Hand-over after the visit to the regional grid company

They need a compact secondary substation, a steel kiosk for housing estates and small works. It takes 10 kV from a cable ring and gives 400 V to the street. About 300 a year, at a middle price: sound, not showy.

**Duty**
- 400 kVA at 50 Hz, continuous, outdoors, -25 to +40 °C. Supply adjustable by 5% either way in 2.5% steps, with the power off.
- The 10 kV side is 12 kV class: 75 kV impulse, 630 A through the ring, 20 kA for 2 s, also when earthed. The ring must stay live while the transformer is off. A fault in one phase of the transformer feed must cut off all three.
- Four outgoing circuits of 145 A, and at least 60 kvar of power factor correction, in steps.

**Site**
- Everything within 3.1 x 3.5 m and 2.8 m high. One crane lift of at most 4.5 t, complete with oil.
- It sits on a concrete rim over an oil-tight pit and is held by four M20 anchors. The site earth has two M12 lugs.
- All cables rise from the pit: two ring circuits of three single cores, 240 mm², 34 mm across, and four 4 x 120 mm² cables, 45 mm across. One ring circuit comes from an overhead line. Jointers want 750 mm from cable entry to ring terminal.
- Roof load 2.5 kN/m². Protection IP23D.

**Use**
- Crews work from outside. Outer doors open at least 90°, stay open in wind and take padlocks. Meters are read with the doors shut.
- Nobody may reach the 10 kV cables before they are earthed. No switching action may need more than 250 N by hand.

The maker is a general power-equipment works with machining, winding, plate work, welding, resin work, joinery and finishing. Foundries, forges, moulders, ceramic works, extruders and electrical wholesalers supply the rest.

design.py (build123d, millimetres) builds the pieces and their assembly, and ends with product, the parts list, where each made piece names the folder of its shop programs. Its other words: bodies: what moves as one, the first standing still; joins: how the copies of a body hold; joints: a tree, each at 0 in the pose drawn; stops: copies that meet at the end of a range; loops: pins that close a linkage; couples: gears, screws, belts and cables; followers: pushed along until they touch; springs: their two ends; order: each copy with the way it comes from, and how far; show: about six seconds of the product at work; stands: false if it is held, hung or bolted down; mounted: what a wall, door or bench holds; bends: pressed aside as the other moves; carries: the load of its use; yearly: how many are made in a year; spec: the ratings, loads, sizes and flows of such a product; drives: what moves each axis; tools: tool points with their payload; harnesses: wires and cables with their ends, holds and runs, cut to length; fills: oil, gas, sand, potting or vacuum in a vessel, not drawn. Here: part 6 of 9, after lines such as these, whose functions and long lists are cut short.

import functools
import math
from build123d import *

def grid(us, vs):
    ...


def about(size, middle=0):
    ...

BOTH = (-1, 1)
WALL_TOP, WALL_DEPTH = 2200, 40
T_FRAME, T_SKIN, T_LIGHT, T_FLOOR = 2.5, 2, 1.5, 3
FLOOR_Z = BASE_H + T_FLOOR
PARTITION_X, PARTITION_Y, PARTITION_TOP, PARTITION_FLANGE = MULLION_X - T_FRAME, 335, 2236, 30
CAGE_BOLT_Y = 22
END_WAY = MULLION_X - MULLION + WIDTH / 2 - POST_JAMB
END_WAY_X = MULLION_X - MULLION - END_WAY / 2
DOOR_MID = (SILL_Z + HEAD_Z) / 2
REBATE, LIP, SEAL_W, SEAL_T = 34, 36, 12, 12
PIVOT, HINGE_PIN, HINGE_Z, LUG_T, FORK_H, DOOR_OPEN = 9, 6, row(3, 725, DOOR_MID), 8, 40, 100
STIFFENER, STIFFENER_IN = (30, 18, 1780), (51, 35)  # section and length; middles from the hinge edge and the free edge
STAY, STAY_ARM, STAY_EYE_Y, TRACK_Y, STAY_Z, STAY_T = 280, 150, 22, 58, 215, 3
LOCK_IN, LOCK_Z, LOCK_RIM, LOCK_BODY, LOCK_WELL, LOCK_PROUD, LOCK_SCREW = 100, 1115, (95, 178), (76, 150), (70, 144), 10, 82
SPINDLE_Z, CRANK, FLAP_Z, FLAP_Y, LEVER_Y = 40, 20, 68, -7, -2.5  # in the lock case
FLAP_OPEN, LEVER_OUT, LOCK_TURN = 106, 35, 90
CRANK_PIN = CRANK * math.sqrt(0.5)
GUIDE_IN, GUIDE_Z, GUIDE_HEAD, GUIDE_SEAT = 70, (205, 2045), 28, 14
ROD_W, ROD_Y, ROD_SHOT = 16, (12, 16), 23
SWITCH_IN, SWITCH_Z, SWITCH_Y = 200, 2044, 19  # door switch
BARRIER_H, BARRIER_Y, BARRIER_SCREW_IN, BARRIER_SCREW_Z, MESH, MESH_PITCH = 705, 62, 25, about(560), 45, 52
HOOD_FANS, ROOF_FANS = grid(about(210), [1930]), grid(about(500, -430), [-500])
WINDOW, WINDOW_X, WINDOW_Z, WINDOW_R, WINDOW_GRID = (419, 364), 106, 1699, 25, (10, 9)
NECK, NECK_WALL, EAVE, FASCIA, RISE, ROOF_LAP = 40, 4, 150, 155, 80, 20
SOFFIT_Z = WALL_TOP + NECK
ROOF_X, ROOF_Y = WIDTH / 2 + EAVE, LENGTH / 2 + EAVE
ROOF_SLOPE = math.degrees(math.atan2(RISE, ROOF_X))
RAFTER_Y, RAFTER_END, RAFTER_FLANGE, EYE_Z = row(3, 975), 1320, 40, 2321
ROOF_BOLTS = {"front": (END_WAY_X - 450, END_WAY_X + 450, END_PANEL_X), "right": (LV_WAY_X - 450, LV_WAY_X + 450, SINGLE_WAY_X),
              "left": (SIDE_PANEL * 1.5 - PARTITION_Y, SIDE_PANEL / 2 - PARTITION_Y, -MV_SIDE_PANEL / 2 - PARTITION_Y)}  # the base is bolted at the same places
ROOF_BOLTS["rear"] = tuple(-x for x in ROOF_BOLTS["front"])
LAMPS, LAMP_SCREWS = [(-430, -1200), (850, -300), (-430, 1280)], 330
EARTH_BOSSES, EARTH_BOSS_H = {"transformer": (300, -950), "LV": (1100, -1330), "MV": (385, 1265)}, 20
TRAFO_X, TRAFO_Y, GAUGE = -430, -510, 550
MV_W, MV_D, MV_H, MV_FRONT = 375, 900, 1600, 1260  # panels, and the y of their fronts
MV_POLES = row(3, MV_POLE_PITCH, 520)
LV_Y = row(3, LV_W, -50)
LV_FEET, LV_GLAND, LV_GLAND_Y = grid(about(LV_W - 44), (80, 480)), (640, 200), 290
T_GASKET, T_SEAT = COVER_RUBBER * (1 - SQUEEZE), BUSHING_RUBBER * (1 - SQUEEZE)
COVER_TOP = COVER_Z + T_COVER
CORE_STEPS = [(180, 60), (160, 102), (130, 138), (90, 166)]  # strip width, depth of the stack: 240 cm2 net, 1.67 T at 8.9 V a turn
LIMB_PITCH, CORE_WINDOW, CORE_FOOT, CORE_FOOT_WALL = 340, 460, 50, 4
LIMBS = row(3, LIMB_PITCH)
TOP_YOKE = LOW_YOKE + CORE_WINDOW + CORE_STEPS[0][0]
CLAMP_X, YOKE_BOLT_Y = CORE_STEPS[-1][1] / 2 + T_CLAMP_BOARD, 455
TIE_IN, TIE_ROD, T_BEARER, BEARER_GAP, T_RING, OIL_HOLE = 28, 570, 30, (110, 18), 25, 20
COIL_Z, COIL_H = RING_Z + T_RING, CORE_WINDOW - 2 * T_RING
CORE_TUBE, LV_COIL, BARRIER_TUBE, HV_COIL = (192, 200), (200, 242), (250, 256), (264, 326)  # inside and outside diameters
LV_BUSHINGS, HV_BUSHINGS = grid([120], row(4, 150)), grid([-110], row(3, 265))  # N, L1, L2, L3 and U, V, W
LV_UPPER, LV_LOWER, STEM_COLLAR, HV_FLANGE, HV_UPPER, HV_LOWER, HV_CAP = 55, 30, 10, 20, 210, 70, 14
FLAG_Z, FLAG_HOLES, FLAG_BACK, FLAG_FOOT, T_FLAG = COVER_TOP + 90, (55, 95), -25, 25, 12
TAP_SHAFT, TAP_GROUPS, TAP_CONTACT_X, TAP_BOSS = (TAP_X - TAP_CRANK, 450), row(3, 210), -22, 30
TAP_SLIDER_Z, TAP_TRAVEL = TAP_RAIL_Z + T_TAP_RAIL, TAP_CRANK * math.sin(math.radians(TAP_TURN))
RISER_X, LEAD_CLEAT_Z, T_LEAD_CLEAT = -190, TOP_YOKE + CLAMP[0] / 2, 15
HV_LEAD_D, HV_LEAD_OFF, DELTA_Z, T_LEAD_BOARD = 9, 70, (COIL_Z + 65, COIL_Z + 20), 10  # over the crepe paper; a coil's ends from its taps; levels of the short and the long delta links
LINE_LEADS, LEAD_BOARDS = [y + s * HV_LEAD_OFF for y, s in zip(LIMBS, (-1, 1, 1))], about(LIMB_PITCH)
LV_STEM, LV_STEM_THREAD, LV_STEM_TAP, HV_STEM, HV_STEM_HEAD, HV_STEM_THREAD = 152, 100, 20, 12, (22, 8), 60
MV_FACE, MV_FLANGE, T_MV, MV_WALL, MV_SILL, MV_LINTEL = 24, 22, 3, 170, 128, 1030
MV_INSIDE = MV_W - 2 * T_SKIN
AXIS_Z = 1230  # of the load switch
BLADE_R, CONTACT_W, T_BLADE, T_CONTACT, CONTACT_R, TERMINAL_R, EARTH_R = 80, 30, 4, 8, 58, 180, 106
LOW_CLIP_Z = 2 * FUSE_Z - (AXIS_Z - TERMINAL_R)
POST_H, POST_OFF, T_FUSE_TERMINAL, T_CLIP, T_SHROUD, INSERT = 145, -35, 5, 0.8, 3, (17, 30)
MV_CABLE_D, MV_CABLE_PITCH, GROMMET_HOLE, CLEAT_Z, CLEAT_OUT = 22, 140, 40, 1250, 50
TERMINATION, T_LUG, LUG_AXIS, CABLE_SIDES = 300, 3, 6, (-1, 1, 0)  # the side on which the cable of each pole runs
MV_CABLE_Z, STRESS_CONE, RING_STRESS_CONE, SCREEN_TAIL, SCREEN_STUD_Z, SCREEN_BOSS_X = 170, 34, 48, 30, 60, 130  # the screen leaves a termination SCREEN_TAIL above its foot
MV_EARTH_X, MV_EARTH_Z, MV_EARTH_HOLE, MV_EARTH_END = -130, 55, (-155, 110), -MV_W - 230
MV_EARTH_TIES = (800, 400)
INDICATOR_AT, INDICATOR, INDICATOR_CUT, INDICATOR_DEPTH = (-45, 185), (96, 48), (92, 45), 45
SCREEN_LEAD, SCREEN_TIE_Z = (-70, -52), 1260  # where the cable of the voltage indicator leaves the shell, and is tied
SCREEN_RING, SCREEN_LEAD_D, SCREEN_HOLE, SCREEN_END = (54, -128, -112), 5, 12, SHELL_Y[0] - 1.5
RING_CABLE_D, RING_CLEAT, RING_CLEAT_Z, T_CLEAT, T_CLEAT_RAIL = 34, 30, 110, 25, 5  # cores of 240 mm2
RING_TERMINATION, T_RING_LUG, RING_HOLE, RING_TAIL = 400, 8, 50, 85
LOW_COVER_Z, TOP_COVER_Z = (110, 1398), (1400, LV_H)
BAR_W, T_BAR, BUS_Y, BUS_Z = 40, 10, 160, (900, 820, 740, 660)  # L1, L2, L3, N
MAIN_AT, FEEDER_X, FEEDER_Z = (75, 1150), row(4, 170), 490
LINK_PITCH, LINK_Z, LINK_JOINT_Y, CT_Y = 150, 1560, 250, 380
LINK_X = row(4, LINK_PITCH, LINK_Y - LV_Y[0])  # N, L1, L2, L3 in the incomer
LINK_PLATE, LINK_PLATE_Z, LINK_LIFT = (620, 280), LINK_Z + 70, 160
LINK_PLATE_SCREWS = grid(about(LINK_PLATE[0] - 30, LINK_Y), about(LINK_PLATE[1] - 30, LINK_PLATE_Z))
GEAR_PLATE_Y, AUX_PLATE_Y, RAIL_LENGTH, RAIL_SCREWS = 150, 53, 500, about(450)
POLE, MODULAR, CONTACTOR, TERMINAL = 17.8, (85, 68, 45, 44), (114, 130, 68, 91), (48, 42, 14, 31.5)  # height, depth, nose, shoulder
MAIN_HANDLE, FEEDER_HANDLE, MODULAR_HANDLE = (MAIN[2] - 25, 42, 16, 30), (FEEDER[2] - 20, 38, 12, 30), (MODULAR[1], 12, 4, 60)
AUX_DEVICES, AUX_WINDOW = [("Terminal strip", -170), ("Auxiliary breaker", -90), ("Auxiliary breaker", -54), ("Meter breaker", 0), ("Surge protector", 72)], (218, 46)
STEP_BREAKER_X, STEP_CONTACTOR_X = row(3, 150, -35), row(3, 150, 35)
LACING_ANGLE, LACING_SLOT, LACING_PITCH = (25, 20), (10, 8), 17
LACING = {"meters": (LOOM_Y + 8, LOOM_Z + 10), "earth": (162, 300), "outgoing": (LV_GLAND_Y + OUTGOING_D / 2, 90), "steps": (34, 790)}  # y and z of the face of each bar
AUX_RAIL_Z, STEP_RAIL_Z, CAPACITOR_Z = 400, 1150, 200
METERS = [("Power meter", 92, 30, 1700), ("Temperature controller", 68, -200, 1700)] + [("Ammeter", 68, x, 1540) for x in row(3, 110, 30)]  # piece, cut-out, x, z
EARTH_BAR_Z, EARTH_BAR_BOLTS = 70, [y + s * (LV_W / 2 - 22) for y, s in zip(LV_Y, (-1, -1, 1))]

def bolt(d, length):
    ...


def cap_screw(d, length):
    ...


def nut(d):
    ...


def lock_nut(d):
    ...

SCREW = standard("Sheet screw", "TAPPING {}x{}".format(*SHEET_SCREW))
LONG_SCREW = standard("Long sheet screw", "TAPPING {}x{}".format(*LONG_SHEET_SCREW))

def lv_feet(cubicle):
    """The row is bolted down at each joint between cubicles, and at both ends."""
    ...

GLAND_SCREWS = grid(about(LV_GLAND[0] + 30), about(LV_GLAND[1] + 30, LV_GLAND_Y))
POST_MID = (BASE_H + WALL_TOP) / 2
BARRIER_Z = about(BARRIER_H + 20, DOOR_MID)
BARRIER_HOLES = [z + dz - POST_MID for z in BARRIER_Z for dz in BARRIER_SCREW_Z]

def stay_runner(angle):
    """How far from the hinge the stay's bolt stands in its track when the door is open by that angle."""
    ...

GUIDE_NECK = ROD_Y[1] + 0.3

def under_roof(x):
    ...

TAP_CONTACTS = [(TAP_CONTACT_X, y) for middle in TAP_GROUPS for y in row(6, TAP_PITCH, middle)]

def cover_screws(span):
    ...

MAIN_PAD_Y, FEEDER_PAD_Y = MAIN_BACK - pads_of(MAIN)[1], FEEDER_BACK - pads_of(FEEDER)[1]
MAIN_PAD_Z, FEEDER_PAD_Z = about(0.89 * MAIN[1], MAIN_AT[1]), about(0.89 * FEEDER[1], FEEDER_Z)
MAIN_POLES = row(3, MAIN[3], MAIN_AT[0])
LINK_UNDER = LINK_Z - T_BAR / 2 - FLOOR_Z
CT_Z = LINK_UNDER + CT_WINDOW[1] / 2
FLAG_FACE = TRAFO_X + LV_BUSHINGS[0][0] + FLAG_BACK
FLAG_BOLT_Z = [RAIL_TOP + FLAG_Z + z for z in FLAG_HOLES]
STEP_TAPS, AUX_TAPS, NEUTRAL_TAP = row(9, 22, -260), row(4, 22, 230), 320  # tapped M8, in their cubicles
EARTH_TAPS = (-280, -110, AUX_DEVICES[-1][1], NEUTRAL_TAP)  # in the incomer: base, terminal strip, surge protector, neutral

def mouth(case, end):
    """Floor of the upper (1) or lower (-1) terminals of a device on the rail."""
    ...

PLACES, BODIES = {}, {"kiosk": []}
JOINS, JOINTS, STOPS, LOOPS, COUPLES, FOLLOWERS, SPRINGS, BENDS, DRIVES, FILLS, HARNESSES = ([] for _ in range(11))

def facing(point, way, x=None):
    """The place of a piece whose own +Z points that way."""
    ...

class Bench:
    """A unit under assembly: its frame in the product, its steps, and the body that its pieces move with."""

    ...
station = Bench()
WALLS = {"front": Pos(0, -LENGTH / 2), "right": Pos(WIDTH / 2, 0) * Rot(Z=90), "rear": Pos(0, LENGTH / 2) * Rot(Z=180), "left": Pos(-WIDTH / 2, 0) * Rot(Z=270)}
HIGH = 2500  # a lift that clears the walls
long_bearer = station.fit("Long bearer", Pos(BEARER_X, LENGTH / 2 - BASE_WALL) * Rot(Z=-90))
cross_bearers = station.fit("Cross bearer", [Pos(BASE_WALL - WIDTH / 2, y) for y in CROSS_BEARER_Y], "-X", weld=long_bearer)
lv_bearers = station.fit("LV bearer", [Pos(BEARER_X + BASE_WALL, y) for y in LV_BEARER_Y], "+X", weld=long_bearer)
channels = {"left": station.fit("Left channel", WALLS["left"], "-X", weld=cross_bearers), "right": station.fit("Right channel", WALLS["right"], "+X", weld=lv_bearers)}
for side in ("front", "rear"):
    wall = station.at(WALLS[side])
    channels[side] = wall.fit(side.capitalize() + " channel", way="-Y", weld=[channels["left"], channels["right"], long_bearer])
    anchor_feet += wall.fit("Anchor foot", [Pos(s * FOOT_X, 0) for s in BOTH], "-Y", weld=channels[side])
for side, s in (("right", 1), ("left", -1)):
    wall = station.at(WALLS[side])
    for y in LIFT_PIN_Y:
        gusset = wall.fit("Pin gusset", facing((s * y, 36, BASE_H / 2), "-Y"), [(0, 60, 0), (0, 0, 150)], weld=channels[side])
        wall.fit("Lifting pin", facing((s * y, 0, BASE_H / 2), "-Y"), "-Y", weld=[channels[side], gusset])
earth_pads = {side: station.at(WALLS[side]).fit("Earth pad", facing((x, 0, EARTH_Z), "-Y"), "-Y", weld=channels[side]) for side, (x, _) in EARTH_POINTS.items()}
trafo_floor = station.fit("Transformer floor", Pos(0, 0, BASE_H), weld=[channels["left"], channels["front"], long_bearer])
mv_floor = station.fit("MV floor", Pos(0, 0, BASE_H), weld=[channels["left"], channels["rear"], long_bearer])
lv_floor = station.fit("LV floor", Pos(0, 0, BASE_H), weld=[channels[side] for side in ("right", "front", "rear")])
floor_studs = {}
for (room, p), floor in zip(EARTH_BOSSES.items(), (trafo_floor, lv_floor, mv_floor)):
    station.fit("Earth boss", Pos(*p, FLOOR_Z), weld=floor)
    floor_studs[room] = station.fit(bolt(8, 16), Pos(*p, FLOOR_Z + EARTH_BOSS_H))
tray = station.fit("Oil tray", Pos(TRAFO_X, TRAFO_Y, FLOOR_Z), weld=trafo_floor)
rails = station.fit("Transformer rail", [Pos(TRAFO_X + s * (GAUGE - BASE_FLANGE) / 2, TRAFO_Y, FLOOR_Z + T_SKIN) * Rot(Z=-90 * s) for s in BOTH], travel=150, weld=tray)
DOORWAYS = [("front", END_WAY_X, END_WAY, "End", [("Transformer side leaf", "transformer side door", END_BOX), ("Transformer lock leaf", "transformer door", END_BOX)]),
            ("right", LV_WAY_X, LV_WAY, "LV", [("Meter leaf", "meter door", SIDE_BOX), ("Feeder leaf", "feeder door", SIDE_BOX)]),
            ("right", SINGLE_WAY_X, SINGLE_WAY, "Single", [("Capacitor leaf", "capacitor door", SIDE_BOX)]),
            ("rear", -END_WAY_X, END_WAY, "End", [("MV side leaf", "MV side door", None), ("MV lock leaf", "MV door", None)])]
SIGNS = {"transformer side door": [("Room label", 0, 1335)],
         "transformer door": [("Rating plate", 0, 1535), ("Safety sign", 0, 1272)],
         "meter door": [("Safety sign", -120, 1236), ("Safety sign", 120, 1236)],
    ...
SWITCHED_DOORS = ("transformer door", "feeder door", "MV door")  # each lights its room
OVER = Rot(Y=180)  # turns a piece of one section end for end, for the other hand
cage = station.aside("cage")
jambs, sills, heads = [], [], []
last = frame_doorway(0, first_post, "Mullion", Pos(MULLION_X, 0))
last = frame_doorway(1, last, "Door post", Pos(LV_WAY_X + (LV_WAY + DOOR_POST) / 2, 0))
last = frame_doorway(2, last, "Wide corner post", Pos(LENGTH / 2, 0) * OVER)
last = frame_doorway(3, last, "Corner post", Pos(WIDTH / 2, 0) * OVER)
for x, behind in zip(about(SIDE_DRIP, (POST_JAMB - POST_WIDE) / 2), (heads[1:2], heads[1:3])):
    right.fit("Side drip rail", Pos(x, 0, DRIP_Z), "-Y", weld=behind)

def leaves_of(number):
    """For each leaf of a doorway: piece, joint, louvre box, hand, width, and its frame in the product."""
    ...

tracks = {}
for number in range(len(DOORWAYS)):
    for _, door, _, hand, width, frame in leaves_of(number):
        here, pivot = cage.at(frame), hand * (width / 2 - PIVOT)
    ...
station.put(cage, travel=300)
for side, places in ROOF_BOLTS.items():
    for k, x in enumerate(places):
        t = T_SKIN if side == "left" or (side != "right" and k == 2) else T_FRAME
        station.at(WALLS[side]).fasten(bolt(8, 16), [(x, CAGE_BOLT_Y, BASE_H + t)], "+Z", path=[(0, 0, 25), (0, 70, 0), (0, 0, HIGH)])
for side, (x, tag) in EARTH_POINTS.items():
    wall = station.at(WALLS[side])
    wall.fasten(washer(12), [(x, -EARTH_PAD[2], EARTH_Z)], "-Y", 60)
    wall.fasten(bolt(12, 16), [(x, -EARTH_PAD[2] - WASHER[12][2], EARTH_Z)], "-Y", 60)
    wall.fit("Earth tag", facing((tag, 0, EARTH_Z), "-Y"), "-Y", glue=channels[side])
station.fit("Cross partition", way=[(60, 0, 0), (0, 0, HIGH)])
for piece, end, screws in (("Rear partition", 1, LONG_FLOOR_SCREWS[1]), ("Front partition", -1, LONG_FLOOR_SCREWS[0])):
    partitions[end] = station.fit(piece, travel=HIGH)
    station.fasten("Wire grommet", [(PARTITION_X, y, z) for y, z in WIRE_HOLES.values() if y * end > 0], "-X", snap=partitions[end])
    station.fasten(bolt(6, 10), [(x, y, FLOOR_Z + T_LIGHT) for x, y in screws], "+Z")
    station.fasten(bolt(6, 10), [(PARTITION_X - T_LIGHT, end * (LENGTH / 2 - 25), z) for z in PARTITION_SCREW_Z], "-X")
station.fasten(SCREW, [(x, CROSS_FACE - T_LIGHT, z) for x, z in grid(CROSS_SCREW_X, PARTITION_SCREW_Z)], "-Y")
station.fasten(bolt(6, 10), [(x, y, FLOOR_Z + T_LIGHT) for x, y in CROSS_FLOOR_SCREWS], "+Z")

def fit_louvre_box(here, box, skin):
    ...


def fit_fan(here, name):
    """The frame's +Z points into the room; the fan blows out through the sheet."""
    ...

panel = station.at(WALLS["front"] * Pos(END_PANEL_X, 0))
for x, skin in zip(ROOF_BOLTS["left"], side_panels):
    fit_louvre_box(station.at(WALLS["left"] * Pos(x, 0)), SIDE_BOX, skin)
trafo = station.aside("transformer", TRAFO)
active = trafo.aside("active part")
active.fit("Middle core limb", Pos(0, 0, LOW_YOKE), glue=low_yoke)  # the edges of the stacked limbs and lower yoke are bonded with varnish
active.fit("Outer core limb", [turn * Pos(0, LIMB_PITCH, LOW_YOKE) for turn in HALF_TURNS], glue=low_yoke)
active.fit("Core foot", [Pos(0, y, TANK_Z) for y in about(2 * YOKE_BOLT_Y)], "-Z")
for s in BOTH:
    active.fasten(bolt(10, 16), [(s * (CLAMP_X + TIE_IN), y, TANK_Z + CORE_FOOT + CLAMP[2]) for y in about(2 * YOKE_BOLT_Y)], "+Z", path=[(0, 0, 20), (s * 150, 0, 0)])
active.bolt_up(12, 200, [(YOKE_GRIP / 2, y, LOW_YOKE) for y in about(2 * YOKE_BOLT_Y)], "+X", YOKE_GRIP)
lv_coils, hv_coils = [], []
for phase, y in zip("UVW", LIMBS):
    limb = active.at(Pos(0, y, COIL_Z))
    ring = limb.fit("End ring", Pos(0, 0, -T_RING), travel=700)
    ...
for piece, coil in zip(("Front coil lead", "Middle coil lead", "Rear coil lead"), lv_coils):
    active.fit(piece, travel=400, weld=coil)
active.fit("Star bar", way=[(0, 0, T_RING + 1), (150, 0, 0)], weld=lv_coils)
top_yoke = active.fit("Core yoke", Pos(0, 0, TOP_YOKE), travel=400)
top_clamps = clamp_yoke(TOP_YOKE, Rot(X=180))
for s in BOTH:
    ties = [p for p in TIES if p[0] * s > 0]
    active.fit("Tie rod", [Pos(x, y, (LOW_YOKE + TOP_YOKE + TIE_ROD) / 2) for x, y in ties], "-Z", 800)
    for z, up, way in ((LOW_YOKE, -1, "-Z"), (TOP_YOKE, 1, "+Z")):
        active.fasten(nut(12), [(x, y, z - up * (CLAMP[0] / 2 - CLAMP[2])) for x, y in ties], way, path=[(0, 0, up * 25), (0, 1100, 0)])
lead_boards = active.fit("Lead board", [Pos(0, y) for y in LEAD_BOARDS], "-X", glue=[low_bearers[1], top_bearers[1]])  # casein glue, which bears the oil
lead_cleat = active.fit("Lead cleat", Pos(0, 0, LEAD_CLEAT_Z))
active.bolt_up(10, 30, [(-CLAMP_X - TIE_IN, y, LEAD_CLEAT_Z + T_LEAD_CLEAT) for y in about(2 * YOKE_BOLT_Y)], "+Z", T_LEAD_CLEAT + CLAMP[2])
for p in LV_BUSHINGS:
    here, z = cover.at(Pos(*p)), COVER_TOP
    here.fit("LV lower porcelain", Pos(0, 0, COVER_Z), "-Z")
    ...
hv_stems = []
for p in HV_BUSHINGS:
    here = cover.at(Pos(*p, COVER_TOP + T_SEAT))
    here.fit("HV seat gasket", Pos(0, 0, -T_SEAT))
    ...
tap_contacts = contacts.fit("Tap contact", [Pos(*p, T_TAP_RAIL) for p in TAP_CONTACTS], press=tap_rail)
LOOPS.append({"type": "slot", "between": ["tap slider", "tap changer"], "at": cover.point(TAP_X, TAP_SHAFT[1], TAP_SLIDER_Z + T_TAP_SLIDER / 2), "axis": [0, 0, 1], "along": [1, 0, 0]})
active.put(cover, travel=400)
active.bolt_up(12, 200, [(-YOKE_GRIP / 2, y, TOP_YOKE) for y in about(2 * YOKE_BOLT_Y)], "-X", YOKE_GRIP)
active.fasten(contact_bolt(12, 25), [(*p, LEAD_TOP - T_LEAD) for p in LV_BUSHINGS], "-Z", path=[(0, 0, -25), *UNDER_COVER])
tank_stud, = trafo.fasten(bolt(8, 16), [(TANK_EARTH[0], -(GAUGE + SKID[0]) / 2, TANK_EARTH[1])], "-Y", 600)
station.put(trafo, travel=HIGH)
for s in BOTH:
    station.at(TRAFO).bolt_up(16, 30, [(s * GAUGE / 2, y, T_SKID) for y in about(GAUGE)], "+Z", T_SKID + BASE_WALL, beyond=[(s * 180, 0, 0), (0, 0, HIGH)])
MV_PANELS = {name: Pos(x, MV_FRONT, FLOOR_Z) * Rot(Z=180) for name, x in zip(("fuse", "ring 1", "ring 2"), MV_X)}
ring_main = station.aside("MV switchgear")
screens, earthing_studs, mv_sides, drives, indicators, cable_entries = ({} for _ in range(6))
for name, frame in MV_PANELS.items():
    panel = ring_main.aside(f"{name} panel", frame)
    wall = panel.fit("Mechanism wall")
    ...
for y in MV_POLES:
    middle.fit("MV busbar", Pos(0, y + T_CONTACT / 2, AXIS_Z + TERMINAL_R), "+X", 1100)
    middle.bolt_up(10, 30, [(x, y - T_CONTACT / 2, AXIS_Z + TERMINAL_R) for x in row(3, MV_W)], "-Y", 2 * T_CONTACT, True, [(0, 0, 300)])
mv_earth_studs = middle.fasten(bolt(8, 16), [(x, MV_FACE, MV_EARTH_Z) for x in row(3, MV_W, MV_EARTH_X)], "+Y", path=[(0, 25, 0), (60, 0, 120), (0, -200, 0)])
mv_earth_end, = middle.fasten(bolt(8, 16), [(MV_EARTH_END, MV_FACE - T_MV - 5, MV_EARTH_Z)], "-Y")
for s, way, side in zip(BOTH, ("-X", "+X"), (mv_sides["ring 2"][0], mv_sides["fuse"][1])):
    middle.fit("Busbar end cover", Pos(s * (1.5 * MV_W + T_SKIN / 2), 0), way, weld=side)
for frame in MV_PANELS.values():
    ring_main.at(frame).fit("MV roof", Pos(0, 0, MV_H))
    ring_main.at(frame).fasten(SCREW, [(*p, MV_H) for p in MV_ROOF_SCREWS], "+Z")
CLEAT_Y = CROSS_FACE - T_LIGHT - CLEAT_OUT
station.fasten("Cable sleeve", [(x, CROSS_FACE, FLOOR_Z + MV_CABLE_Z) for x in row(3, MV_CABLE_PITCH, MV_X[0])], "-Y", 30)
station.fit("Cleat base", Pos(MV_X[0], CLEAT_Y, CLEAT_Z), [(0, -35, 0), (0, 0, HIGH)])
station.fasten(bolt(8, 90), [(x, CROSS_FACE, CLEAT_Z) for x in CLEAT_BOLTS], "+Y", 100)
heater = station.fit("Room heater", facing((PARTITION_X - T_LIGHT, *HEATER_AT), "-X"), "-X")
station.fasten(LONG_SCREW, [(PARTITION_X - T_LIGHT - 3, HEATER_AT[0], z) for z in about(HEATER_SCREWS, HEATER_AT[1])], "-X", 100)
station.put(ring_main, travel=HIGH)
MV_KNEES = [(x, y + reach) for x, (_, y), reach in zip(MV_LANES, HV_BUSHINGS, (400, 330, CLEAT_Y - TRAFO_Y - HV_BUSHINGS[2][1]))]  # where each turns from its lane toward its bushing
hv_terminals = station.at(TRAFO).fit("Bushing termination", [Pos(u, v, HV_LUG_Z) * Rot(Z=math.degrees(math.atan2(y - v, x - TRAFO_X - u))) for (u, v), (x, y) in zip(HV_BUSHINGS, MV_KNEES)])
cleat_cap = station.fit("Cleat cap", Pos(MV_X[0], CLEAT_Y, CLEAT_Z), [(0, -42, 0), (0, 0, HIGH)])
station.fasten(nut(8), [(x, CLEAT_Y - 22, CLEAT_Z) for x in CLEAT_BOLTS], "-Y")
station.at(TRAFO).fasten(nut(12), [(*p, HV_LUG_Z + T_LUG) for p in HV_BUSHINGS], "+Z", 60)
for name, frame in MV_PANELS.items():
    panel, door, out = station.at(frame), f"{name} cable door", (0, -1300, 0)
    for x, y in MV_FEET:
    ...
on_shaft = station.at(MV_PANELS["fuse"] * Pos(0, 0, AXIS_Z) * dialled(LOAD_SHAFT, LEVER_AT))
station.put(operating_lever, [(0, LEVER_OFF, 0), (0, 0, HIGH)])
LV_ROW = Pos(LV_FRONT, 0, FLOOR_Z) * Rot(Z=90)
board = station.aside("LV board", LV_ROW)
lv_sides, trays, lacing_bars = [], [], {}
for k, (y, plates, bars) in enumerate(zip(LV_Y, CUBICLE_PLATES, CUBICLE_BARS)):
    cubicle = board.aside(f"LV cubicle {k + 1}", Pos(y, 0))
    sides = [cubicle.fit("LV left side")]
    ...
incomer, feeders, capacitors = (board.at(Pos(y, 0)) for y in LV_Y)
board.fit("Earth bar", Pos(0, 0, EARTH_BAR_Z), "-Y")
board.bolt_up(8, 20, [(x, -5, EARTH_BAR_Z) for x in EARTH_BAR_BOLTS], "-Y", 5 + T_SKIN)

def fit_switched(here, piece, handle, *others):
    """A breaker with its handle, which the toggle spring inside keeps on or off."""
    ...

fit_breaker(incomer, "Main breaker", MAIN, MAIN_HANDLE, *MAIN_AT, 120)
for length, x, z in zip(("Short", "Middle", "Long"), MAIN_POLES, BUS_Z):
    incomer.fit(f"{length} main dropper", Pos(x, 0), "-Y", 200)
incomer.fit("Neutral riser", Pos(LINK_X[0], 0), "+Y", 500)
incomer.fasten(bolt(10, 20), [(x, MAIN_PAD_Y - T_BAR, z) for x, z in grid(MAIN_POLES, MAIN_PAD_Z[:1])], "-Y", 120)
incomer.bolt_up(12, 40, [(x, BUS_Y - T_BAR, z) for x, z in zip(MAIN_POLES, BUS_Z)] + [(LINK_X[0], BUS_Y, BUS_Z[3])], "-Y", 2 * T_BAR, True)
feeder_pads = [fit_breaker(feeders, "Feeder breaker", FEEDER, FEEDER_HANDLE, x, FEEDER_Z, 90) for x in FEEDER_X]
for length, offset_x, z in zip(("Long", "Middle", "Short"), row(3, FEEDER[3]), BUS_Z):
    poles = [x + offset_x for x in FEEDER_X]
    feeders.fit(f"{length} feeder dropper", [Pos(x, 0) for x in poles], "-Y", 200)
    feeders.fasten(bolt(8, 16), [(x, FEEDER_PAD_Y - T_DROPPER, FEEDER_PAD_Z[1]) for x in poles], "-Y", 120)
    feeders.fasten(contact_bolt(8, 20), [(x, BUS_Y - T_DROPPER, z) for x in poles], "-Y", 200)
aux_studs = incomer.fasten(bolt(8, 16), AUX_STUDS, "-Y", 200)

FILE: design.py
earth_studs = incomer.fasten(bolt(8, 16), [(x, 0, EARTH_BAR_Z) for x in EARTH_TAPS[1:]], "+Y", path=[(0, 25, 0), (0, 0, 60), (0, -200, 0)])
lv_earth_end, = incomer.fasten(bolt(8, 16), [(EARTH_TAPS[0], -5, EARTH_BAR_Z)], "-Y")


def fit_rail(here, y, z, devices):
    """The rail is screwed to its plate, and the devices snap onto it."""
    rail = here.at(facing((0, y, z), "-Y"))
    track = rail.fit("DIN rail", travel=200)
    rail.fasten(SCREW, [(x, 0, 1) for x in RAIL_SCREWS], "+Z", 200)
    fitted = [fit_switched(rail.at(Pos(x, 0, 2)), piece, MODULAR_HANDLE)[0] if piece.endswith("breaker") else rail.fit(piece, Pos(x, 0, 2), travel=200) for piece, x in devices]
    JOINS.extend([device, track, "snap"] for device in fitted)
    return track, fitted


aux_rail, aux_devices = fit_rail(incomer, AUX_PLATE_Y, AUX_RAIL_Z, AUX_DEVICES)
_, step_devices = fit_rail(capacitors, GEAR_PLATE_Y, STEP_RAIL_Z, grid(["Step breaker"], STEP_BREAKER_X) + grid(["Step contactor"], STEP_CONTACTOR_X))
cans = capacitors.fit("Capacitor", [Pos(x, GEAR_PLATE_Y, CAPACITOR_Z) for x in STEP_CONTACTOR_X], [(0, 0, 20), (0, -300, 0)])
capacitors.fasten(nut(12), [(x, GEAR_PLATE_Y, CAPACITOR_Z - T_SKIN) for x in STEP_CONTACTOR_X], "-Z", path=[(0, 0, -40), (0, -300, 0)])

incomer, feeders, capacitors = (station.at(LV_ROW * Pos(y, 0)) for y in LV_Y)
feeders.fit("Gland plate")
outgoing_sleeves = feeders.fit("Outgoing sleeve", [Pos(x, LV_GLAND_Y) for x in FEEDER_X])
feeders.fasten(bolt(6, 10), [(*p, T_SKIN) for p in GLAND_SCREWS], "+Z")
station.put(board, travel=HIGH)
OUT_FRONT = (0, -900, 0)
for k, cubicle in enumerate((incomer, feeders, capacitors)):
    for x, y in lv_feet(k):
        cubicle.fasten(bolt(6, 10), [(x, y, T_SKIN)], "+Z", path=[(0, 0, 20), (-math.copysign(200, x), 0, 0), (0, 0, 125), OUT_FRONT])
bridge = station.aside("LV links")
links = bridge.fit("Transformer link", [Pos(0, TRAFO_Y + y) for _, y in LV_BUSHINGS])
bridge.fit("Link plate", Pos(PARTITION_X - T_LIGHT, 0), "+X", 450)
station.put(bridge, [(0, 0, LINK_LIFT), (-480, 0, 0), (0, 0, 900)])
station.fasten(LONG_SCREW, [(PARTITION_X - T_LIGHT - 6, y, z) for y, z in LINK_PLATE_SCREWS], "-X", 100)
station.bolt_up(12, 40, [(FLAG_FACE - T_BAR, TRAFO_Y + y, z) for _, y in LV_BUSHINGS for z in FLAG_BOLT_Z], "-X", T_BAR + T_FLAG, True, [(0, 60, 0), (0, 0, 1000)])

current_transformers = incomer.fit("Current transformer", [facing((x, CT_Y, CT_Z), "-Y") for x in LINK_X[1:]], [OUT_FRONT])
incomer.fasten(cap_screw(4, 16), [(x, CT_Y + 5, LINK_UNDER + T_BAR + 16) for x in LINK_X[1:]], "+Z", path=[(0, 0, 60), OUT_FRONT])
for side in ("Left", "Middle", "Right"):
    incomer.fit(f"{side} incomer bar", Pos(MAIN_AT[0], 0), [OUT_FRONT])
incomer.fasten(bolt(10, 20), [(x, MAIN_PAD_Y - T_BAR, MAIN_PAD_Z[1]) for x in MAIN_POLES], "-Y", 400)
incomer.bolt_up(12, 40, [(x, LINK_JOINT_Y, LINK_UNDER + T_BAR) for x in LINK_X], "+Z", 2 * T_BAR, True, [(LINK_PITCH / 2, 0, 0), (0, 0, 120), OUT_FRONT])


def fit_cover(here, piece, span, fitted=()):
    sheet = here.fit(piece, way=[(0, -35, 0), (0, 0, HIGH)])
    here.fasten(SCREW, [(x, -T_SKIN, z) for x, z in cover_screws(span)], "-Y", path=[(0, -25, 0), (0, 0, HIGH)])
    return [here.fit(meter, facing((x, -T_SKIN, z), "-Y"), "-Y", 400, snap=sheet) for meter, _, x, z in fitted]


power_meter, thermostat, *ammeters = fit_cover(incomer, "Meter panel", TOP_COVER_Z, METERS)
controller, = fit_cover(capacitors, "Controller panel", TOP_COVER_Z, [("Power factor controller", *METERS[0][1:])])
fit_cover(feeders, "Blank panel", TOP_COVER_Z)
for cubicle, piece in ((incomer, "Incomer cover"), (feeders, "Feeder cover"), (capacitors, "Capacitor cover")):
    fit_cover(cubicle, piece, LOW_COVER_Z)

# ---------------------------------------------------------------- Barrier and doors
doorway = station.at(WALLS["front"] * Pos(END_WAY_X, 0))
doorway.fit("Mesh barrier", [Pos(0, 0, z) for z in BARRIER_Z], "-Y", 300)
doorway.fasten(bolt(6, 10), [(x, REBATE - T_SKIN, z + POST_MID) for x, z in grid(about(END_WAY - 2 * BARRIER_SCREW_IN), BARRIER_HOLES)], "-Y", 250)
BEHIND_DOOR = [(0, 34, 0), (0, 0, HIGH)]  # small parts are handed down behind the shut leaf


def unlocked(door):
    return {f"{door} flap": FLAP_OPEN, f"{door} lever": LEVER_OUT, f"{door} spindle": LOCK_TURN}


def fit_lock(here, door):
    """The frame stands under the lock's middle. Flap up, lever out, a quarter turn: the drive plate draws both rods in."""
    flap, lever, spindle = unlocked(door)
    x = GUIDE_IN - LOCK_IN
    for up, piece, z in zip(BOTH, ("Lower lock rod", "Upper lock rod"), GUIDE_Z):
        body = f"{door} {piece.split()[0].lower()} rod"
        here.fit(piece, way=[(0, 0, -up * 70), *BEHIND_DOOR], body=body)
        here.joint(body, "slide", door, (x, sum(ROD_Y) / 2, z), (0, 0, -up), (0, round(2 * CRANK_PIN, 1)))
        LOOPS.append({"type": "slot", "between": [body, spindle], "at": here.point(-up * CRANK_PIN, sum(ROD_Y) / 2, LOCK_Z + SPINDLE_Z + up * CRANK_PIN), "axis": here.way("+Y"), "along": here.way("+X")})
    here.fit("Rod guide", [facing((x, 0, z), "+Y") for z in GUIDE_Z], "-Y", 250, press=LEAVES[door])
    here.unit({"Lock case": None, "Lock flap": flap, "Lock lever": lever, "Lock spindle": spindle}, Pos(0, 0, LOCK_Z), "-Y", 250)
    here.fasten(cap_screw(4, 8), [(0, T_SKIN, z) for z in about(2 * LOCK_SCREW, LOCK_Z)], "+Y", path=[(0, 14, 0), *BEHIND_DOOR])
    here.joint(flap, "hinge", door, (0, FLAP_Y, LOCK_Z + FLAP_Z), "-X", (0, FLAP_OPEN), holds_by="hand")
    here.joint(spindle, "hinge", door, (0, 5, LOCK_Z + SPINDLE_Z), "-Y", (0, LOCK_TURN), holds_by="hand", after={flap: FLAP_OPEN, lever: LEVER_OUT})
    here.joint(lever, "hinge", spindle, (0, LEVER_Y, LOCK_Z + SPINDLE_Z), "-X", (0, LEVER_OUT), holds_by="hand", after={flap: FLAP_OPEN})
    here.fasten("Guide nut", [(x, GUIDE_NECK, z) for z in GUIDE_Z], "+Y", path=BEHIND_DOOR)


def hang_door(here, bench, forks, pivot, hand):
    """The leaf comes with its stay, a link to a bolt in the slotted track; the slot's end stops the door, and a wave washer brakes it."""
    door = bench.name
    body, eye, runner = f"{door} stay", (pivot - hand * STAY_ARM, STAY_EYE_Y), (pivot - hand * stay_runner(0), TRACK_Y)
    stay = bench.at(body=body)
    stay.fit("Wind stay", Pos(*eye, STAY_Z) * Rot(Z=math.degrees(math.atan2(runner[1] - eye[1], runner[0] - eye[0]))), "+Y")
    bench.fasten("Stay screw", [(*eye, STAY_Z)], "+Z", path=[(0, 0, 30), (0, 100, 0)])
    here.put(bench, "-Y", 300)
    pins = here.fasten("Hinge pin", [(pivot, PIVOT, z + FORK_H / 2) for z in HINGE_Z], "+Z", path=[(0, 0, 50), (0, 16, 0), (-hand * 90, 0, 0), (0, 22, 0), (0, 0, HIGH)], body=door)
    JOINS.extend([pin, fork, "press"] for pin, fork in zip(pins, forks))
    stay = here.at(body=body)
    pin, = stay.fasten(bolt(6, 16), [(*runner, STAY_Z + STAY_T)], "+Z", path=[(0, 0, 30), *BEHIND_DOOR])
    stay.fasten("Wave washer", [(*runner, STAY_Z - STAY_T)], "-Z", path=[(0, 0, -12), *BEHIND_DOOR])
    stay.fasten(lock_nut(6), [(*runner, STAY_Z - STAY_T - 0.5)], "-Z", path=[(0, 0, -12), *BEHIND_DOOR])
    here.joint(body, "hinge", door, (*eye, STAY_Z), "+Z")
    LOOPS.append({"type": "slot", "between": ["kiosk", body], "at": here.point(*runner, STAY_Z - STAY_T / 2), "axis": [0, 0, 1], "along": here.way("+X")})
    STOPS.append({"joint": door, "at": DOOR_OPEN, "between": [pin, tracks[door]]})


LEAVES, door_switches = {}, []
for number, (side, x, _, family, entries) in enumerate(DOORWAYS):
    seal = station.at(WALLS[side]).fit(family + " seal", Pos(x, 0), "wound", glue=[sills[number], heads[number], *jambs[number].values()])
    lock_door = entries[-1][1]
    for piece, door, box, hand, width, frame in leaves_of(number):
        here, pivot = station.at(frame), hand * (width / 2 - PIVOT)
        bench = here.aside(door, body=door)
        skin = LEAVES[door] = bench.fit(piece)
        bench.fit("Door stiffener", [Pos(s * (width / 2 - inset), T_SKIN, DOOR_MID) for s, inset in zip((hand, -hand), STIFFENER_IN)], "+Y", weld=skin)
        forks = bench.fit("Hinge fork", [Pos(pivot, PIVOT, z) * (OVER if hand > 0 else Rot()) for z in HINGE_Z], "+Y", weld=skin)
        bench.fit("Stay bracket", Pos(pivot - hand * STAY_ARM, STAY_EYE_Y, STAY_Z), "+Y", weld=skin)
        if hand < 0:
            astragal = bench.fit("Astragal", Pos(width / 2, 0), "+Y", weld=skin)
            bench.fit("Astragal seal", Pos(width / 2, 0), "+X", glue=astragal)
        if door in SWITCHED_DOORS:
            switch = here.at(Pos(SWITCH_IN - width / 2, SWITCH_Y, SWITCH_Z) * Rot(X=180))
            door_switches.append(switch.unit({"Door switch": None, "Door switch plunger": None}, Location(), "+Y", 300)[0])
            switch.fasten(cap_screw(4, 35), [(u, 0, 30) for u in about(20)], "+Z", 40)
        if piece == "Meter leaf":
            spot = Pos(WINDOW_X, 0, WINDOW_Z)
            glazing = bench.aside("window", spot)
            panes = [glazing.fit("Window pane"), glazing.fit("Window grille", way="-Y")]
            glazing.fit("Window gasket", way="wound", glue=panes)  # bedded in sealant
            bench.put(glazing, "-Y")
        if box:
            fit_louvre_box(bench, box, skin)
        for sign, u, z in SIGNS[door]:
            bench.fit(sign, Pos(u, 0, z), "-Y", glue=skin)
        BENDS.append([seal, skin])
        here.joint(door, "hinge", "kiosk", (pivot, PIVOT, DOOR_MID), (0, 0, hand), (0, DOOR_OPEN), after={**unlocked(lock_door), **({} if hand > 0 else {lock_door: DOOR_OPEN})})
        hang_door(here, bench, forks, pivot, hand)
        if hand > 0:
            fit_lock(here.at(Pos(LOCK_IN - width / 2, 0), door), door)

# ---------------------------------------------------------------- Roof, welded, then lifted on by its eyes
roof = station.aside("roof")
necks = {}
for side, onto in (("front", []), ("right", ["front"]), ("left", ["front"]), ("rear", ["right", "left"])):
    necks[side] = roof.at(WALLS[side]).fit(side.capitalize() + " neck", Pos(0, 0, WALL_TOP), "-Y", weld=[necks[n] for n in onto])
ceilings = [roof.fit(f"{side.capitalize()} ceiling", Pos(0, 0, SOFFIT_Z), weld=[necks[n] for n in (side, "left", "right")]) for side in ("front", "rear")]
rafters = [roof.fit("Rafter", Pos(0, y - RAFTER_FLANGE / 2), weld=onto) for y, onto in zip(RAFTER_Y, (ceilings[0], ceilings, ceilings[1]))]
eaves = []
for side, s in (("right", 1), ("left", -1)):
    bosses = [roof.fit("Eye boss", facing((s * RAFTER_END, RAFTER_Y[k], EYE_Z), "+X" if s > 0 else "-X"), travel=200, weld=rafters[k]) for k in (0, 2)]
    eaves.append(roof.at(WALLS[side]).fit("Eave", way="-Y", travel=200, weld=[necks[side], *rafters]))
gables = [roof.at(WALLS[side]).fit("Gable", way="-Y", travel=200, weld=[necks[side], *eaves]) for side in ("front", "rear")]
sheets = []
for end, gable in zip(BOTH, gables):
    half = roof.aside(f"roof half {len(sheets) + 1}")
    sheets.append(half.fit("Roof sheet", Pos(0, min(end, 0) * ROOF_Y), weld=[gable, *eaves, *sheets]))
    half.fit("Roof insulation", [Pos(0, end * RAFTER_Y[2] / 2, under_roof(0)) * Rot(Z=turn) * Rot(Y=ROOF_SLOPE) for turn in (0, 180)], "-Z", 150, glue=sheets[-1])
    roof.put(half, travel=150)
for side in ("right", "left"):
    roof.at(WALLS[side]).fasten("Roof eye", [(RAFTER_Y[k], -EAVE, EYE_Z) for k in (0, 2)], "-Y", 40)
roof_fans = [fit_fan(roof.at(facing((x, y, SOFFIT_Z), "-Z")), f"roof fan {k}") for k, (x, y) in enumerate(ROOF_FANS, 1)]
lamps = roof.fit("Room lamp", [facing((x, y, SOFFIT_Z), "-Z") for x, y in LAMPS], "-Z")
roof.fasten(LONG_SCREW, [(u, y, SOFFIT_Z - 4) for x, y in LAMPS for u in about(LAMP_SCREWS, x)], "-Z", 100)
station.put(roof, travel=300)
# Its bolts go in from below. They are passed in under the head of the nearest doorway, whose leaves are out of the way.
REACH = {"front": [(0, 0, 0), (0, 0, 0), (1, 390, 400)], "right": [(1, 0, 0), (1, 0, 0), (2, 0, 0)],
         "rear": [(3, 0, 0), (3, 0, 0), (2, -390, 400)], "left": [(0, 0, 150), (0, 0, 150), (3, 0, 150)]}  # doorway, and the move along and from the wall
for side, places in ROOF_BOLTS.items():
    for k, (x, (number, along, inward)) in enumerate(zip(places, REACH[side])):
        seat = WALL_TOP - (T_SKIN if side == "left" or (side != "right" and k == 2) else T_FRAME)
        station.at(WALLS[side]).fasten(bolt(8, 16), [(x, CAGE_BOLT_Y, seat)], "-Z", path=[(0, 0, -25), (0, 70 + inward, 0), *[(along, 0, 0)] * (along != 0), (0, 0, -185)])
        out = station.at(WALLS[DOORWAYS[number][0]])
        station.steps[-1]["path"].append(out.way((0, -1600 if side == "left" else -600, 0)))
        station.steps[-1]["aside"] = {name: out.way((0, -2500, 0)) for _, door, _ in DOORWAYS[number][4] for body, names in BODIES.items() if body.startswith(door) for name in names}

# ================================================================ Wiring
LEAD_IN = {"ring": 11, "ferrule": 5, "screw": 2, "weld": 1, "lead": 0, "open": 0}  # from a terminal to where its wire is free
SLACK, RING_AMPS = 1.015, 300
PHASES, COLOURS, EARTH_COLOUR = ("L1", "L2", "L3", "N"), ("brown", "black", "grey", "blue"), "green-yellow"


def frame_of(copy):
    piece, number = copy.rsplit("-", 1)
    return Bench(PLACES[piece][int(number) - 1])


class Loom:
    """A harness, drawn in the frame of a bench."""

    def __init__(self, bench, name, after=None):
        self.bench, self.ends, self.holds, self.runs, self.wires = bench, {}, {}, [], []
        self.entry = {"name": name, **({"after": after} if after else {}), "ends": self.ends, "holds": self.holds, "runs": self.runs, "wires": self.wires}
        HARNESSES.append(self.entry)

    def end(self, name, copy, by, at, out, across=None, frame=None, **more):
        frame = frame or self.bench
        self.ends[name] = {"on": copy, "by": by, "at": frame.point(*at), "out": frame.way(out), **({"row": frame.way(across)} if across else {}), **more}
        return name

    def tail(self, name, at, out):
        """The cable goes on outside the product."""
        self.ends[name] = {"by": "open", "at": self.bench.point(*at), "out": self.bench.way(out)}
        return name

    def lug(self, name, stud, out, d=8):
        """A ring lug under a bolt's head."""
        seat = frame_of(stud)
        self.ends[name] = {"on": stud, "by": f"ring M{d}", "at": seat.point(0, 0, 0), "out": self.bench.way(out), "row": seat.way("+Z")}
        return name

    def crotch(self, name, at, along):
        """A cable's jacket ends, and its cores go on."""
        self.ends[name] = {"by": "strip", "at": self.bench.point(*at), "along": self.bench.way(along)}
        return name

    def terminal(self, name, copy, by, at, out, pitch, across="+X"):
        """A row of terminals, in its piece's own frame."""
        return self.end(name, copy, by, at, out, across, frame_of(copy), pitch=pitch)

    def device(self, name, copy, case, end, pitch=POLE):
        return self.terminal(name, copy, "ferrule", mouth(case, end), (0, end, 0), pitch)

    def hold(self, name, at, along, frame=None, **how):
        frame = frame or self.bench
        self.holds[name] = {**how, "at": frame.point(*at), "along": frame.way(along)}
        return name

    def lace(self, name, bar, x, d, along, lower=0, frame=None):
        """A bundle of d is tied to the face of a lacing bar."""
        y, z = LACING[bar]
        return self.hold(name, (LACING_PITCH * round(x / LACING_PITCH), y - d / 2, z - lower), along, frame, tie=lacing_bars[bar])

    def start(self, name):
        end = self.holds.get(name) or self.ends[name]
        if "out" not in end:
            return Vector(end["at"])
        return Vector(end["at"]) + Vector(end["out"]).normalized() * LEAD_IN[end["by"].split()[0]]

    def run(self, *via, bend=30, slack=SLACK, **style):
        """Ends, holds and corners in turn. Each free length is that of the way, its corners rounded to 'bend'."""
        stops, corners = [via[0]], []
        for item in via[1:]:
            if not isinstance(item, str):
                corners.append(self.bench.point(*item))
                continue
            way = [self.start(stops[-1]), *map(Vector, corners), self.start(item)]
            legs = [b - a for a, b in zip(way, way[1:])]
            points = []
            for k, (a, b) in enumerate(zip(legs, legs[1:])):
                reach = min(bend * math.tan(math.radians(a.get_angle(b)) / 2) + 1, a.length / (2.1 if k else 1.2), b.length / (2.1 if k < len(corners) - 1 else 1.2))
                points += [way[k + 1] + leg.normalized() * s * reach for s, leg in zip(BOTH, (a, b))]
            length = sum((b - a).length for a, b in zip(way[:1] + points, points + way[-1:]))
            stops, corners = [*stops, math.ceil(length * slack), *[[round(v, 1) for v in p] for p in points], item], []
        self.runs.append({"via": stops, **style})

    def wire(self, net, a, b, mm2, colour, amps=0):
        self.wires.append([net, a, b, f"{mm2} mm2 {colour}", *[amps] * (amps > 0)])

    def poles(self, a, b, count, mm2, amps, tag=""):
        for k in range(count):
            self.wire(PHASES[k] + tag, f"{a}.{k + 1}", f"{b}.{k + 1}", mm2, COLOURS[k], amps)

    def chain(self, net, pins, mm2, colour, amps=0):
        for a, b in zip(pins, pins[1:]):
            self.wire(net, a, b, mm2, colour, amps)


# ---------------------------------------------------------------- 10 kV supply: the ring cables, which go on into the cable pit
for name, (lugs, cap, sleeves, _) in cable_entries.items():
    for phase, y, lug, sleeve in zip("UVW", MV_POLES, lugs, sleeves):
        loom = Loom(station.at(MV_PANELS[name] * Pos(0, y)), f"Supply {name} {phase}", lug)
        loom.run(loom.end("switch", lug, "screw", (0, 0, AXIS_Z - TERMINAL_R - RING_TERMINATION), "-Z"), loom.hold("cleat", (0, 0, RING_CLEAT_Z), "-Z", by=cap, after=cap),
                 loom.hold("sleeve", (0, 0, T_SKIN + 1), "-Z", by=sleeve), loom.tail("mains", (0, 0, -RING_TAIL), "+Z"), slack=1)
        loom.entry["cables"] = [{"kind": "1x240 XLPE 12 kV mains cable", "d": RING_CABLE_D, "from": "mains", "to": "switch", "cores": [[phase, "1", "1", "red", RING_AMPS]]}]

# ---------------------------------------------------------------- 10 kV: fuses to bushings
for phase, side, (x, knee), bushing, sleeve in zip("UVW", (-1, 0, 1), MV_KNEES, hv_terminals, back_sleeves[::-1]):
    loom, fuse, back = Loom(station, f"MV cable {phase}", bushing), fuse_terminals[CABLE_SIDES.index(side)], MV_FRONT - MV_D
    for name, lug in (("fuse", fuse), ("bushing", bushing)):
        loom.end(name, lug, "screw", (TERMINATION, 0, LUG_AXIS), "+X", frame=frame_of(lug))
    (u, v, _), low, high = loom.ends["fuse"]["at"], FLOOR_Z + MV_CABLE_Z, loom.ends["bushing"]["at"][2]
    loom.hold("sleeve", (x, back - 1, low), "-Y", by=sleeve)
    loom.hold("cleat", (x, CLEAT_Y, CLEAT_Z), "+Z", by=cleat_cap, after=cleat_cap)
    loom.run("fuse", (u, v, low), *[(x, back + 70, low)] * abs(side), "sleeve", (x, 170, low), (x, 170, 950), (x, CLEAT_Y, 1160), "cleat",
             (x, CLEAT_Y, high), *[(x, TRAFO_Y + knee, high)] * (side < 1), "bushing", bend=150, slack=1.04)
    loom.entry["cables"] = [{"kind": "1x35 XLPE 12 kV cable", "d": MV_CABLE_D, "from": "fuse", "to": "bushing", "cores": [[phase, "1", "1", "red", 23]]}]


# ---------------------------------------------------------------- The screens of all 10 kV cables are earthed in their panels
def earth_screens(name, lugs, cone, y, z, lane):
    """The screen wires leave each termination's stress cone, are twisted together, and end in one lug."""
    loom = Loom(station.at(MV_PANELS[name]), f"Cable screens of {name}", "@MV switchgear")
    loom.hold("fork", (lane, MV_POLES[1], z - 110), "-Z")
    for phase, pole, lug in zip("UVW", MV_POLES, lugs):
        loom.run(loom.end(phase, lug, "lead", (cone / 2, pole + y, z), "+X"), (lane, pole + y, z), (lane, MV_POLES[1], z - 60), "fork", dressed=True)
        loom.wire("PE", f"{phase}.1", "stud.1", 16, "flex " + EARTH_COLOUR)
    return loom


for name, (lugs, _, _, stud) in cable_entries.items():
    loom = earth_screens(name, lugs, RING_STRESS_CONE, 0, AXIS_Z - TERMINAL_R - RING_TERMINATION + SCREEN_TAIL, 70)
    loom.run("fork", (70, MV_POLES[1], 220), (RING_CLEAT + 15, MV_POLES[1], 140), loom.lug("stud", stud, "+Z"), bend=50, dressed=True)
loom = earth_screens("fuse", fuse_terminals, STRESS_CONE, T_FUSE_TERMINAL + LUG_AXIS - T_CONTACT / 2, LOW_CLIP_Z - TERMINATION + SCREEN_TAIL, 150)
loom.run("fork", (150, MV_POLES[1], 200), (SCREEN_BOSS_X, MV_POLES[1] - 130, 110), (SCREEN_BOSS_X, MV_POLES[1] - 110, 30), loom.lug("stud", fuse_screen_stud, "-Y"), bend=45, dressed=True)

# ---------------------------------------------------------------- Voltage indicators: from the screens round the cable terminals
for name, frame in MV_PANELS.items():
    loom, (x, z), side, y = Loom(station.at(frame * Pos(0, 0, AXIS_Z)), f"Voltage of {name}", indicators[name]), SCREEN_LEAD, 3 - MV_INSIDE / 2, MV_EARTH_HOLE[1]
    loom.end("screens", screens[name], "lead", (x, SCREEN_END, z), "-Y", "+X", pitch=1.5)
    loom.terminal("indicator", indicators[name], "ferrule", (0, 0, -INDICATOR_DEPTH), "-Z", 5)
    loom.hold("tie", (side, y, SCREEN_TIE_Z - AXIS_Z), "+Z", tie=mv_sides[name][0])
    loom.run("screens", (x, y, z), (side, y, z), "tie", (side, y + 10, INDICATOR_AT[1]), (INDICATOR_AT[0], 150, INDICATOR_AT[1]), "indicator", bend=40, dressed=True)
    cores = [[f"{net} screen", str(n), str(n), colour, 0.001] for n, (net, colour) in enumerate(zip("UVWE", COLOURS), 1)]
    loom.entry["cables"] = [{"kind": "4x0.25 screened cable", "d": SCREEN_LEAD_D, "from": "screens", "to": "indicator", "cores": cores}]

# ---------------------------------------------------------------- In the tank: six taps from each coil, and the delta
COIL_R, COIL_MID, OVER_YOKE = HV_COIL[1] / 2, COIL_Z + COIL_H / 2, TOP_YOKE + CORE_STEPS[0][0] / 2 + 30
for k, (phase, y, group) in enumerate(zip("UVW", LIMBS, TAP_GROUPS)):
    loom = Loom(active, f"Taps {phase}", "@tank cover")
    loom.end("coil", hv_coils[k], "lead", (-COIL_R, y, COIL_MID), "-X", "+Y", pitch=6)
    loom.hold("cleat", (RISER_X, y, LEAD_CLEAT_Z + T_LEAD_CLEAT / 2), "+Z", by=lead_cleat)
    loom.hold("fork", (-130, group, OVER_YOKE), "+X")
    loom.run("coil", (RISER_X - 5, y, COIL_MID), (RISER_X - 5, y, COIL_MID + 100), "cleat", (RISER_X, y, OVER_YOKE), *[(RISER_X + 25, group, OVER_YOKE)] * (y != group), "fork", bend=20, dressed=True)
    for n in range(6):
        x, v = TAP_CONTACTS[6 * k + n]
        loom.run("fork", (-85, v, OVER_YOKE), (x, v, OVER_YOKE), loom.end(f"tap {n + 1}", tap_contacts[6 * k + n], "weld", (x, v, TAP_SLIDER_Z - 26), "-Z"), bend=20, dressed=True)
        loom.wire(f"{phase} tap {n + 1}", f"coil.{n + 1}", f"tap {n + 1}.1", 4, "PTFE white", 13.3 * (n in (2, 3)))


def coil_end(k, offset, z):
    """A point on the outside of an HV coil, toward the leads."""
    return -math.sqrt(COIL_R ** 2 - offset ** 2), LIMBS[k] + offset, z


def hv_lead(loom, phase, amps, *via):
    """Stiff paper-covered copper in a crepe-paper sleeve, bent by hand; it runs free in the oil from cleat to cleat, 20 from coils and tank."""
    loom.run(*via, bend=40, slack=1.005, dressed=True, cover="brown sleeve")
    loom.wire(phase, f"{via[0]}.1", f"{via[-1]}.1", 16, "brown", amps)


for k, (phase, (x, v), riser) in enumerate(zip("UVW", HV_BUSHINGS, LINE_LEADS)):
    high, top, offset = COIL_Z + COIL_H - 30, COVER_TOP + T_SEAT - HV_LOWER - 5, riser - LIMBS[k]
    loom, toward = Loom(active, f"Line {phase}", "@tank cover"), Vector(RISER_X - x, riser - v).normalized()
    reach = coil_end(k, offset, 0)[0] - RISER_X
    hv_lead(loom, phase, 23, loom.end("stem", hv_stems[k], "weld", tuple(Vector(x, v, top) + toward * HV_STEM_HEAD[0] / 2), tuple(toward)), (RISER_X, riser, top),
            loom.hold("cleat", (RISER_X, riser, LEAD_CLEAT_Z + T_LEAD_CLEAT / 2), "-Z", by=lead_cleat), (RISER_X, riser, high + reach),
            loom.end("start", hv_coils[k], "weld", coil_end(k, offset, high), (-1, 0, 1)))
    loom, other = Loom(active, f"Delta {phase}", "@tank cover"), (k + 1) % 3
    onward, low, passed = (1, DELTA_Z[0], [k]) if other else (-1, DELTA_Z[1], [1, 0])
    finish = coil_end(other, -onward * HV_LEAD_OFF, low)
    hv_lead(loom, phase, 13.3, loom.end("start", hv_coils[k], "weld", coil_end(k, offset, high - 15), (-1, 0, -1)), (RISER_X, riser, high - 15 - reach), (RISER_X, riser, low),
            *[loom.hold(f"board {n + 1}", (RISER_X, LEAD_BOARDS[n], low), (0, onward, 0), by=lead_boards[n]) for n in passed], (RISER_X, finish[1] - onward * reach, low),
            loom.end("finish", hv_coils[other], "weld", finish, (-1, -onward, 0)))

# ---------------------------------------------------------------- Earth
def bond(bench, name, after, mm2, first, leaves, last, arrives, *corners):
    loom = Loom(bench, name, after)
    loom.run(loom.lug("a", first, leaves), *corners, loom.lug("b", last, arrives), bend=50, dressed=True)
    loom.wire("PE", "a.1", "b.1", mm2, "flex " + EARTH_COLOUR)


loom, y = Loom(active, "Core earth", lead_cleat), LIMB_PITCH + 50  # the core is earthed at this one point
loom.run(loom.end("core", top_yoke, "weld", (15, y, TOP_YOKE + CORE_STEPS[0][0] / 2), "+Z"), (15, y, OVER_YOKE + 10), (CLAMP_X + TIE_IN, y, OVER_YOKE + 10),
         loom.end("clamp", top_clamps[0], "weld", (CLAMP_X + TIE_IN, y, LEAD_CLEAT_Z), "+Z"), dressed=True)
loom.wire("PE", "core.1", "clamp.1", 6, "PTFE " + EARTH_COLOUR)
BOSS_Z = FLOOR_Z + EARTH_BOSS_H + 6
(_, y, z), (u, v) = frame_of(tank_stud).point(0, 0, 6), EARTH_BOSSES["transformer"]
bond(station, "Tank earth", "@transformer", 50, tank_stud, "+X", floor_studs["transformer"], "+Y", (150, y, z), (u, y, BOSS_Z))
(x, y, z), (u, v) = frame_of(mv_earth_end).point(0, 0, 6), EARTH_BOSSES["MV"]
bond(station, "MV earth", "@MV switchgear", 70, mv_earth_end, "+X", floor_studs["MV"], "-X", (x + 55, y, z), (u - 55, v, BOSS_Z))
(x, y, z), (u, v) = frame_of(lv_earth_end).point(0, 0, 6), EARTH_BOSSES["LV"]
bond(station, "LV earth", "@LV board", 70, lv_earth_end, "-Y", floor_studs["LV"], "+Y", (x + 10, y - 50, z), (u, v + 50, BOSS_Z))
loom = Loom(incomer, "Neutral earth", lv_earth_end)
loom.run(loom.lug("neutral", aux_studs[4], "-Z"), loom.lace("tie", "earth", NEUTRAL_TAP, 14, "-Z"), (NEUTRAL_TAP, BUS_Y - 5, 240), (NEUTRAL_TAP, 15, 150),
         loom.lug("bar", earth_studs[2], "+Z"), bend=50, dressed=True)
loom.wire("PE", "neutral.1", "bar.1", 70, "flex " + EARTH_COLOUR)
for (name, frame), stud in zip(MV_PANELS.items(), mv_earth_studs[::-1]):
    loom, (x, y) = Loom(station.at(frame), f"Earthing switch of {name}", mv_earth_end), MV_EARTH_HOLE
    ties = [loom.hold(f"tie {z}", (6 - MV_INSIDE / 2, y, z), "-Z", tie=mv_sides[name][0]) for z in MV_EARTH_TIES]
    loom.run(loom.lug("rod", earthing_studs[name], (-1, 0, -1)), (x, MV_WALL - 10, AXIS_Z - 10), (x, y, MV_LINTEL + 70), (x, y, MV_LINTEL - 100), *ties,
             (x, y, 250), (MV_EARTH_X, MV_FACE + 8, 120), loom.lug("bar", stud, "+Z"), bend=50, dressed=True)
    loom.wire("PE", "rod.1", "bar.1", 50, "flex " + EARTH_COLOUR)
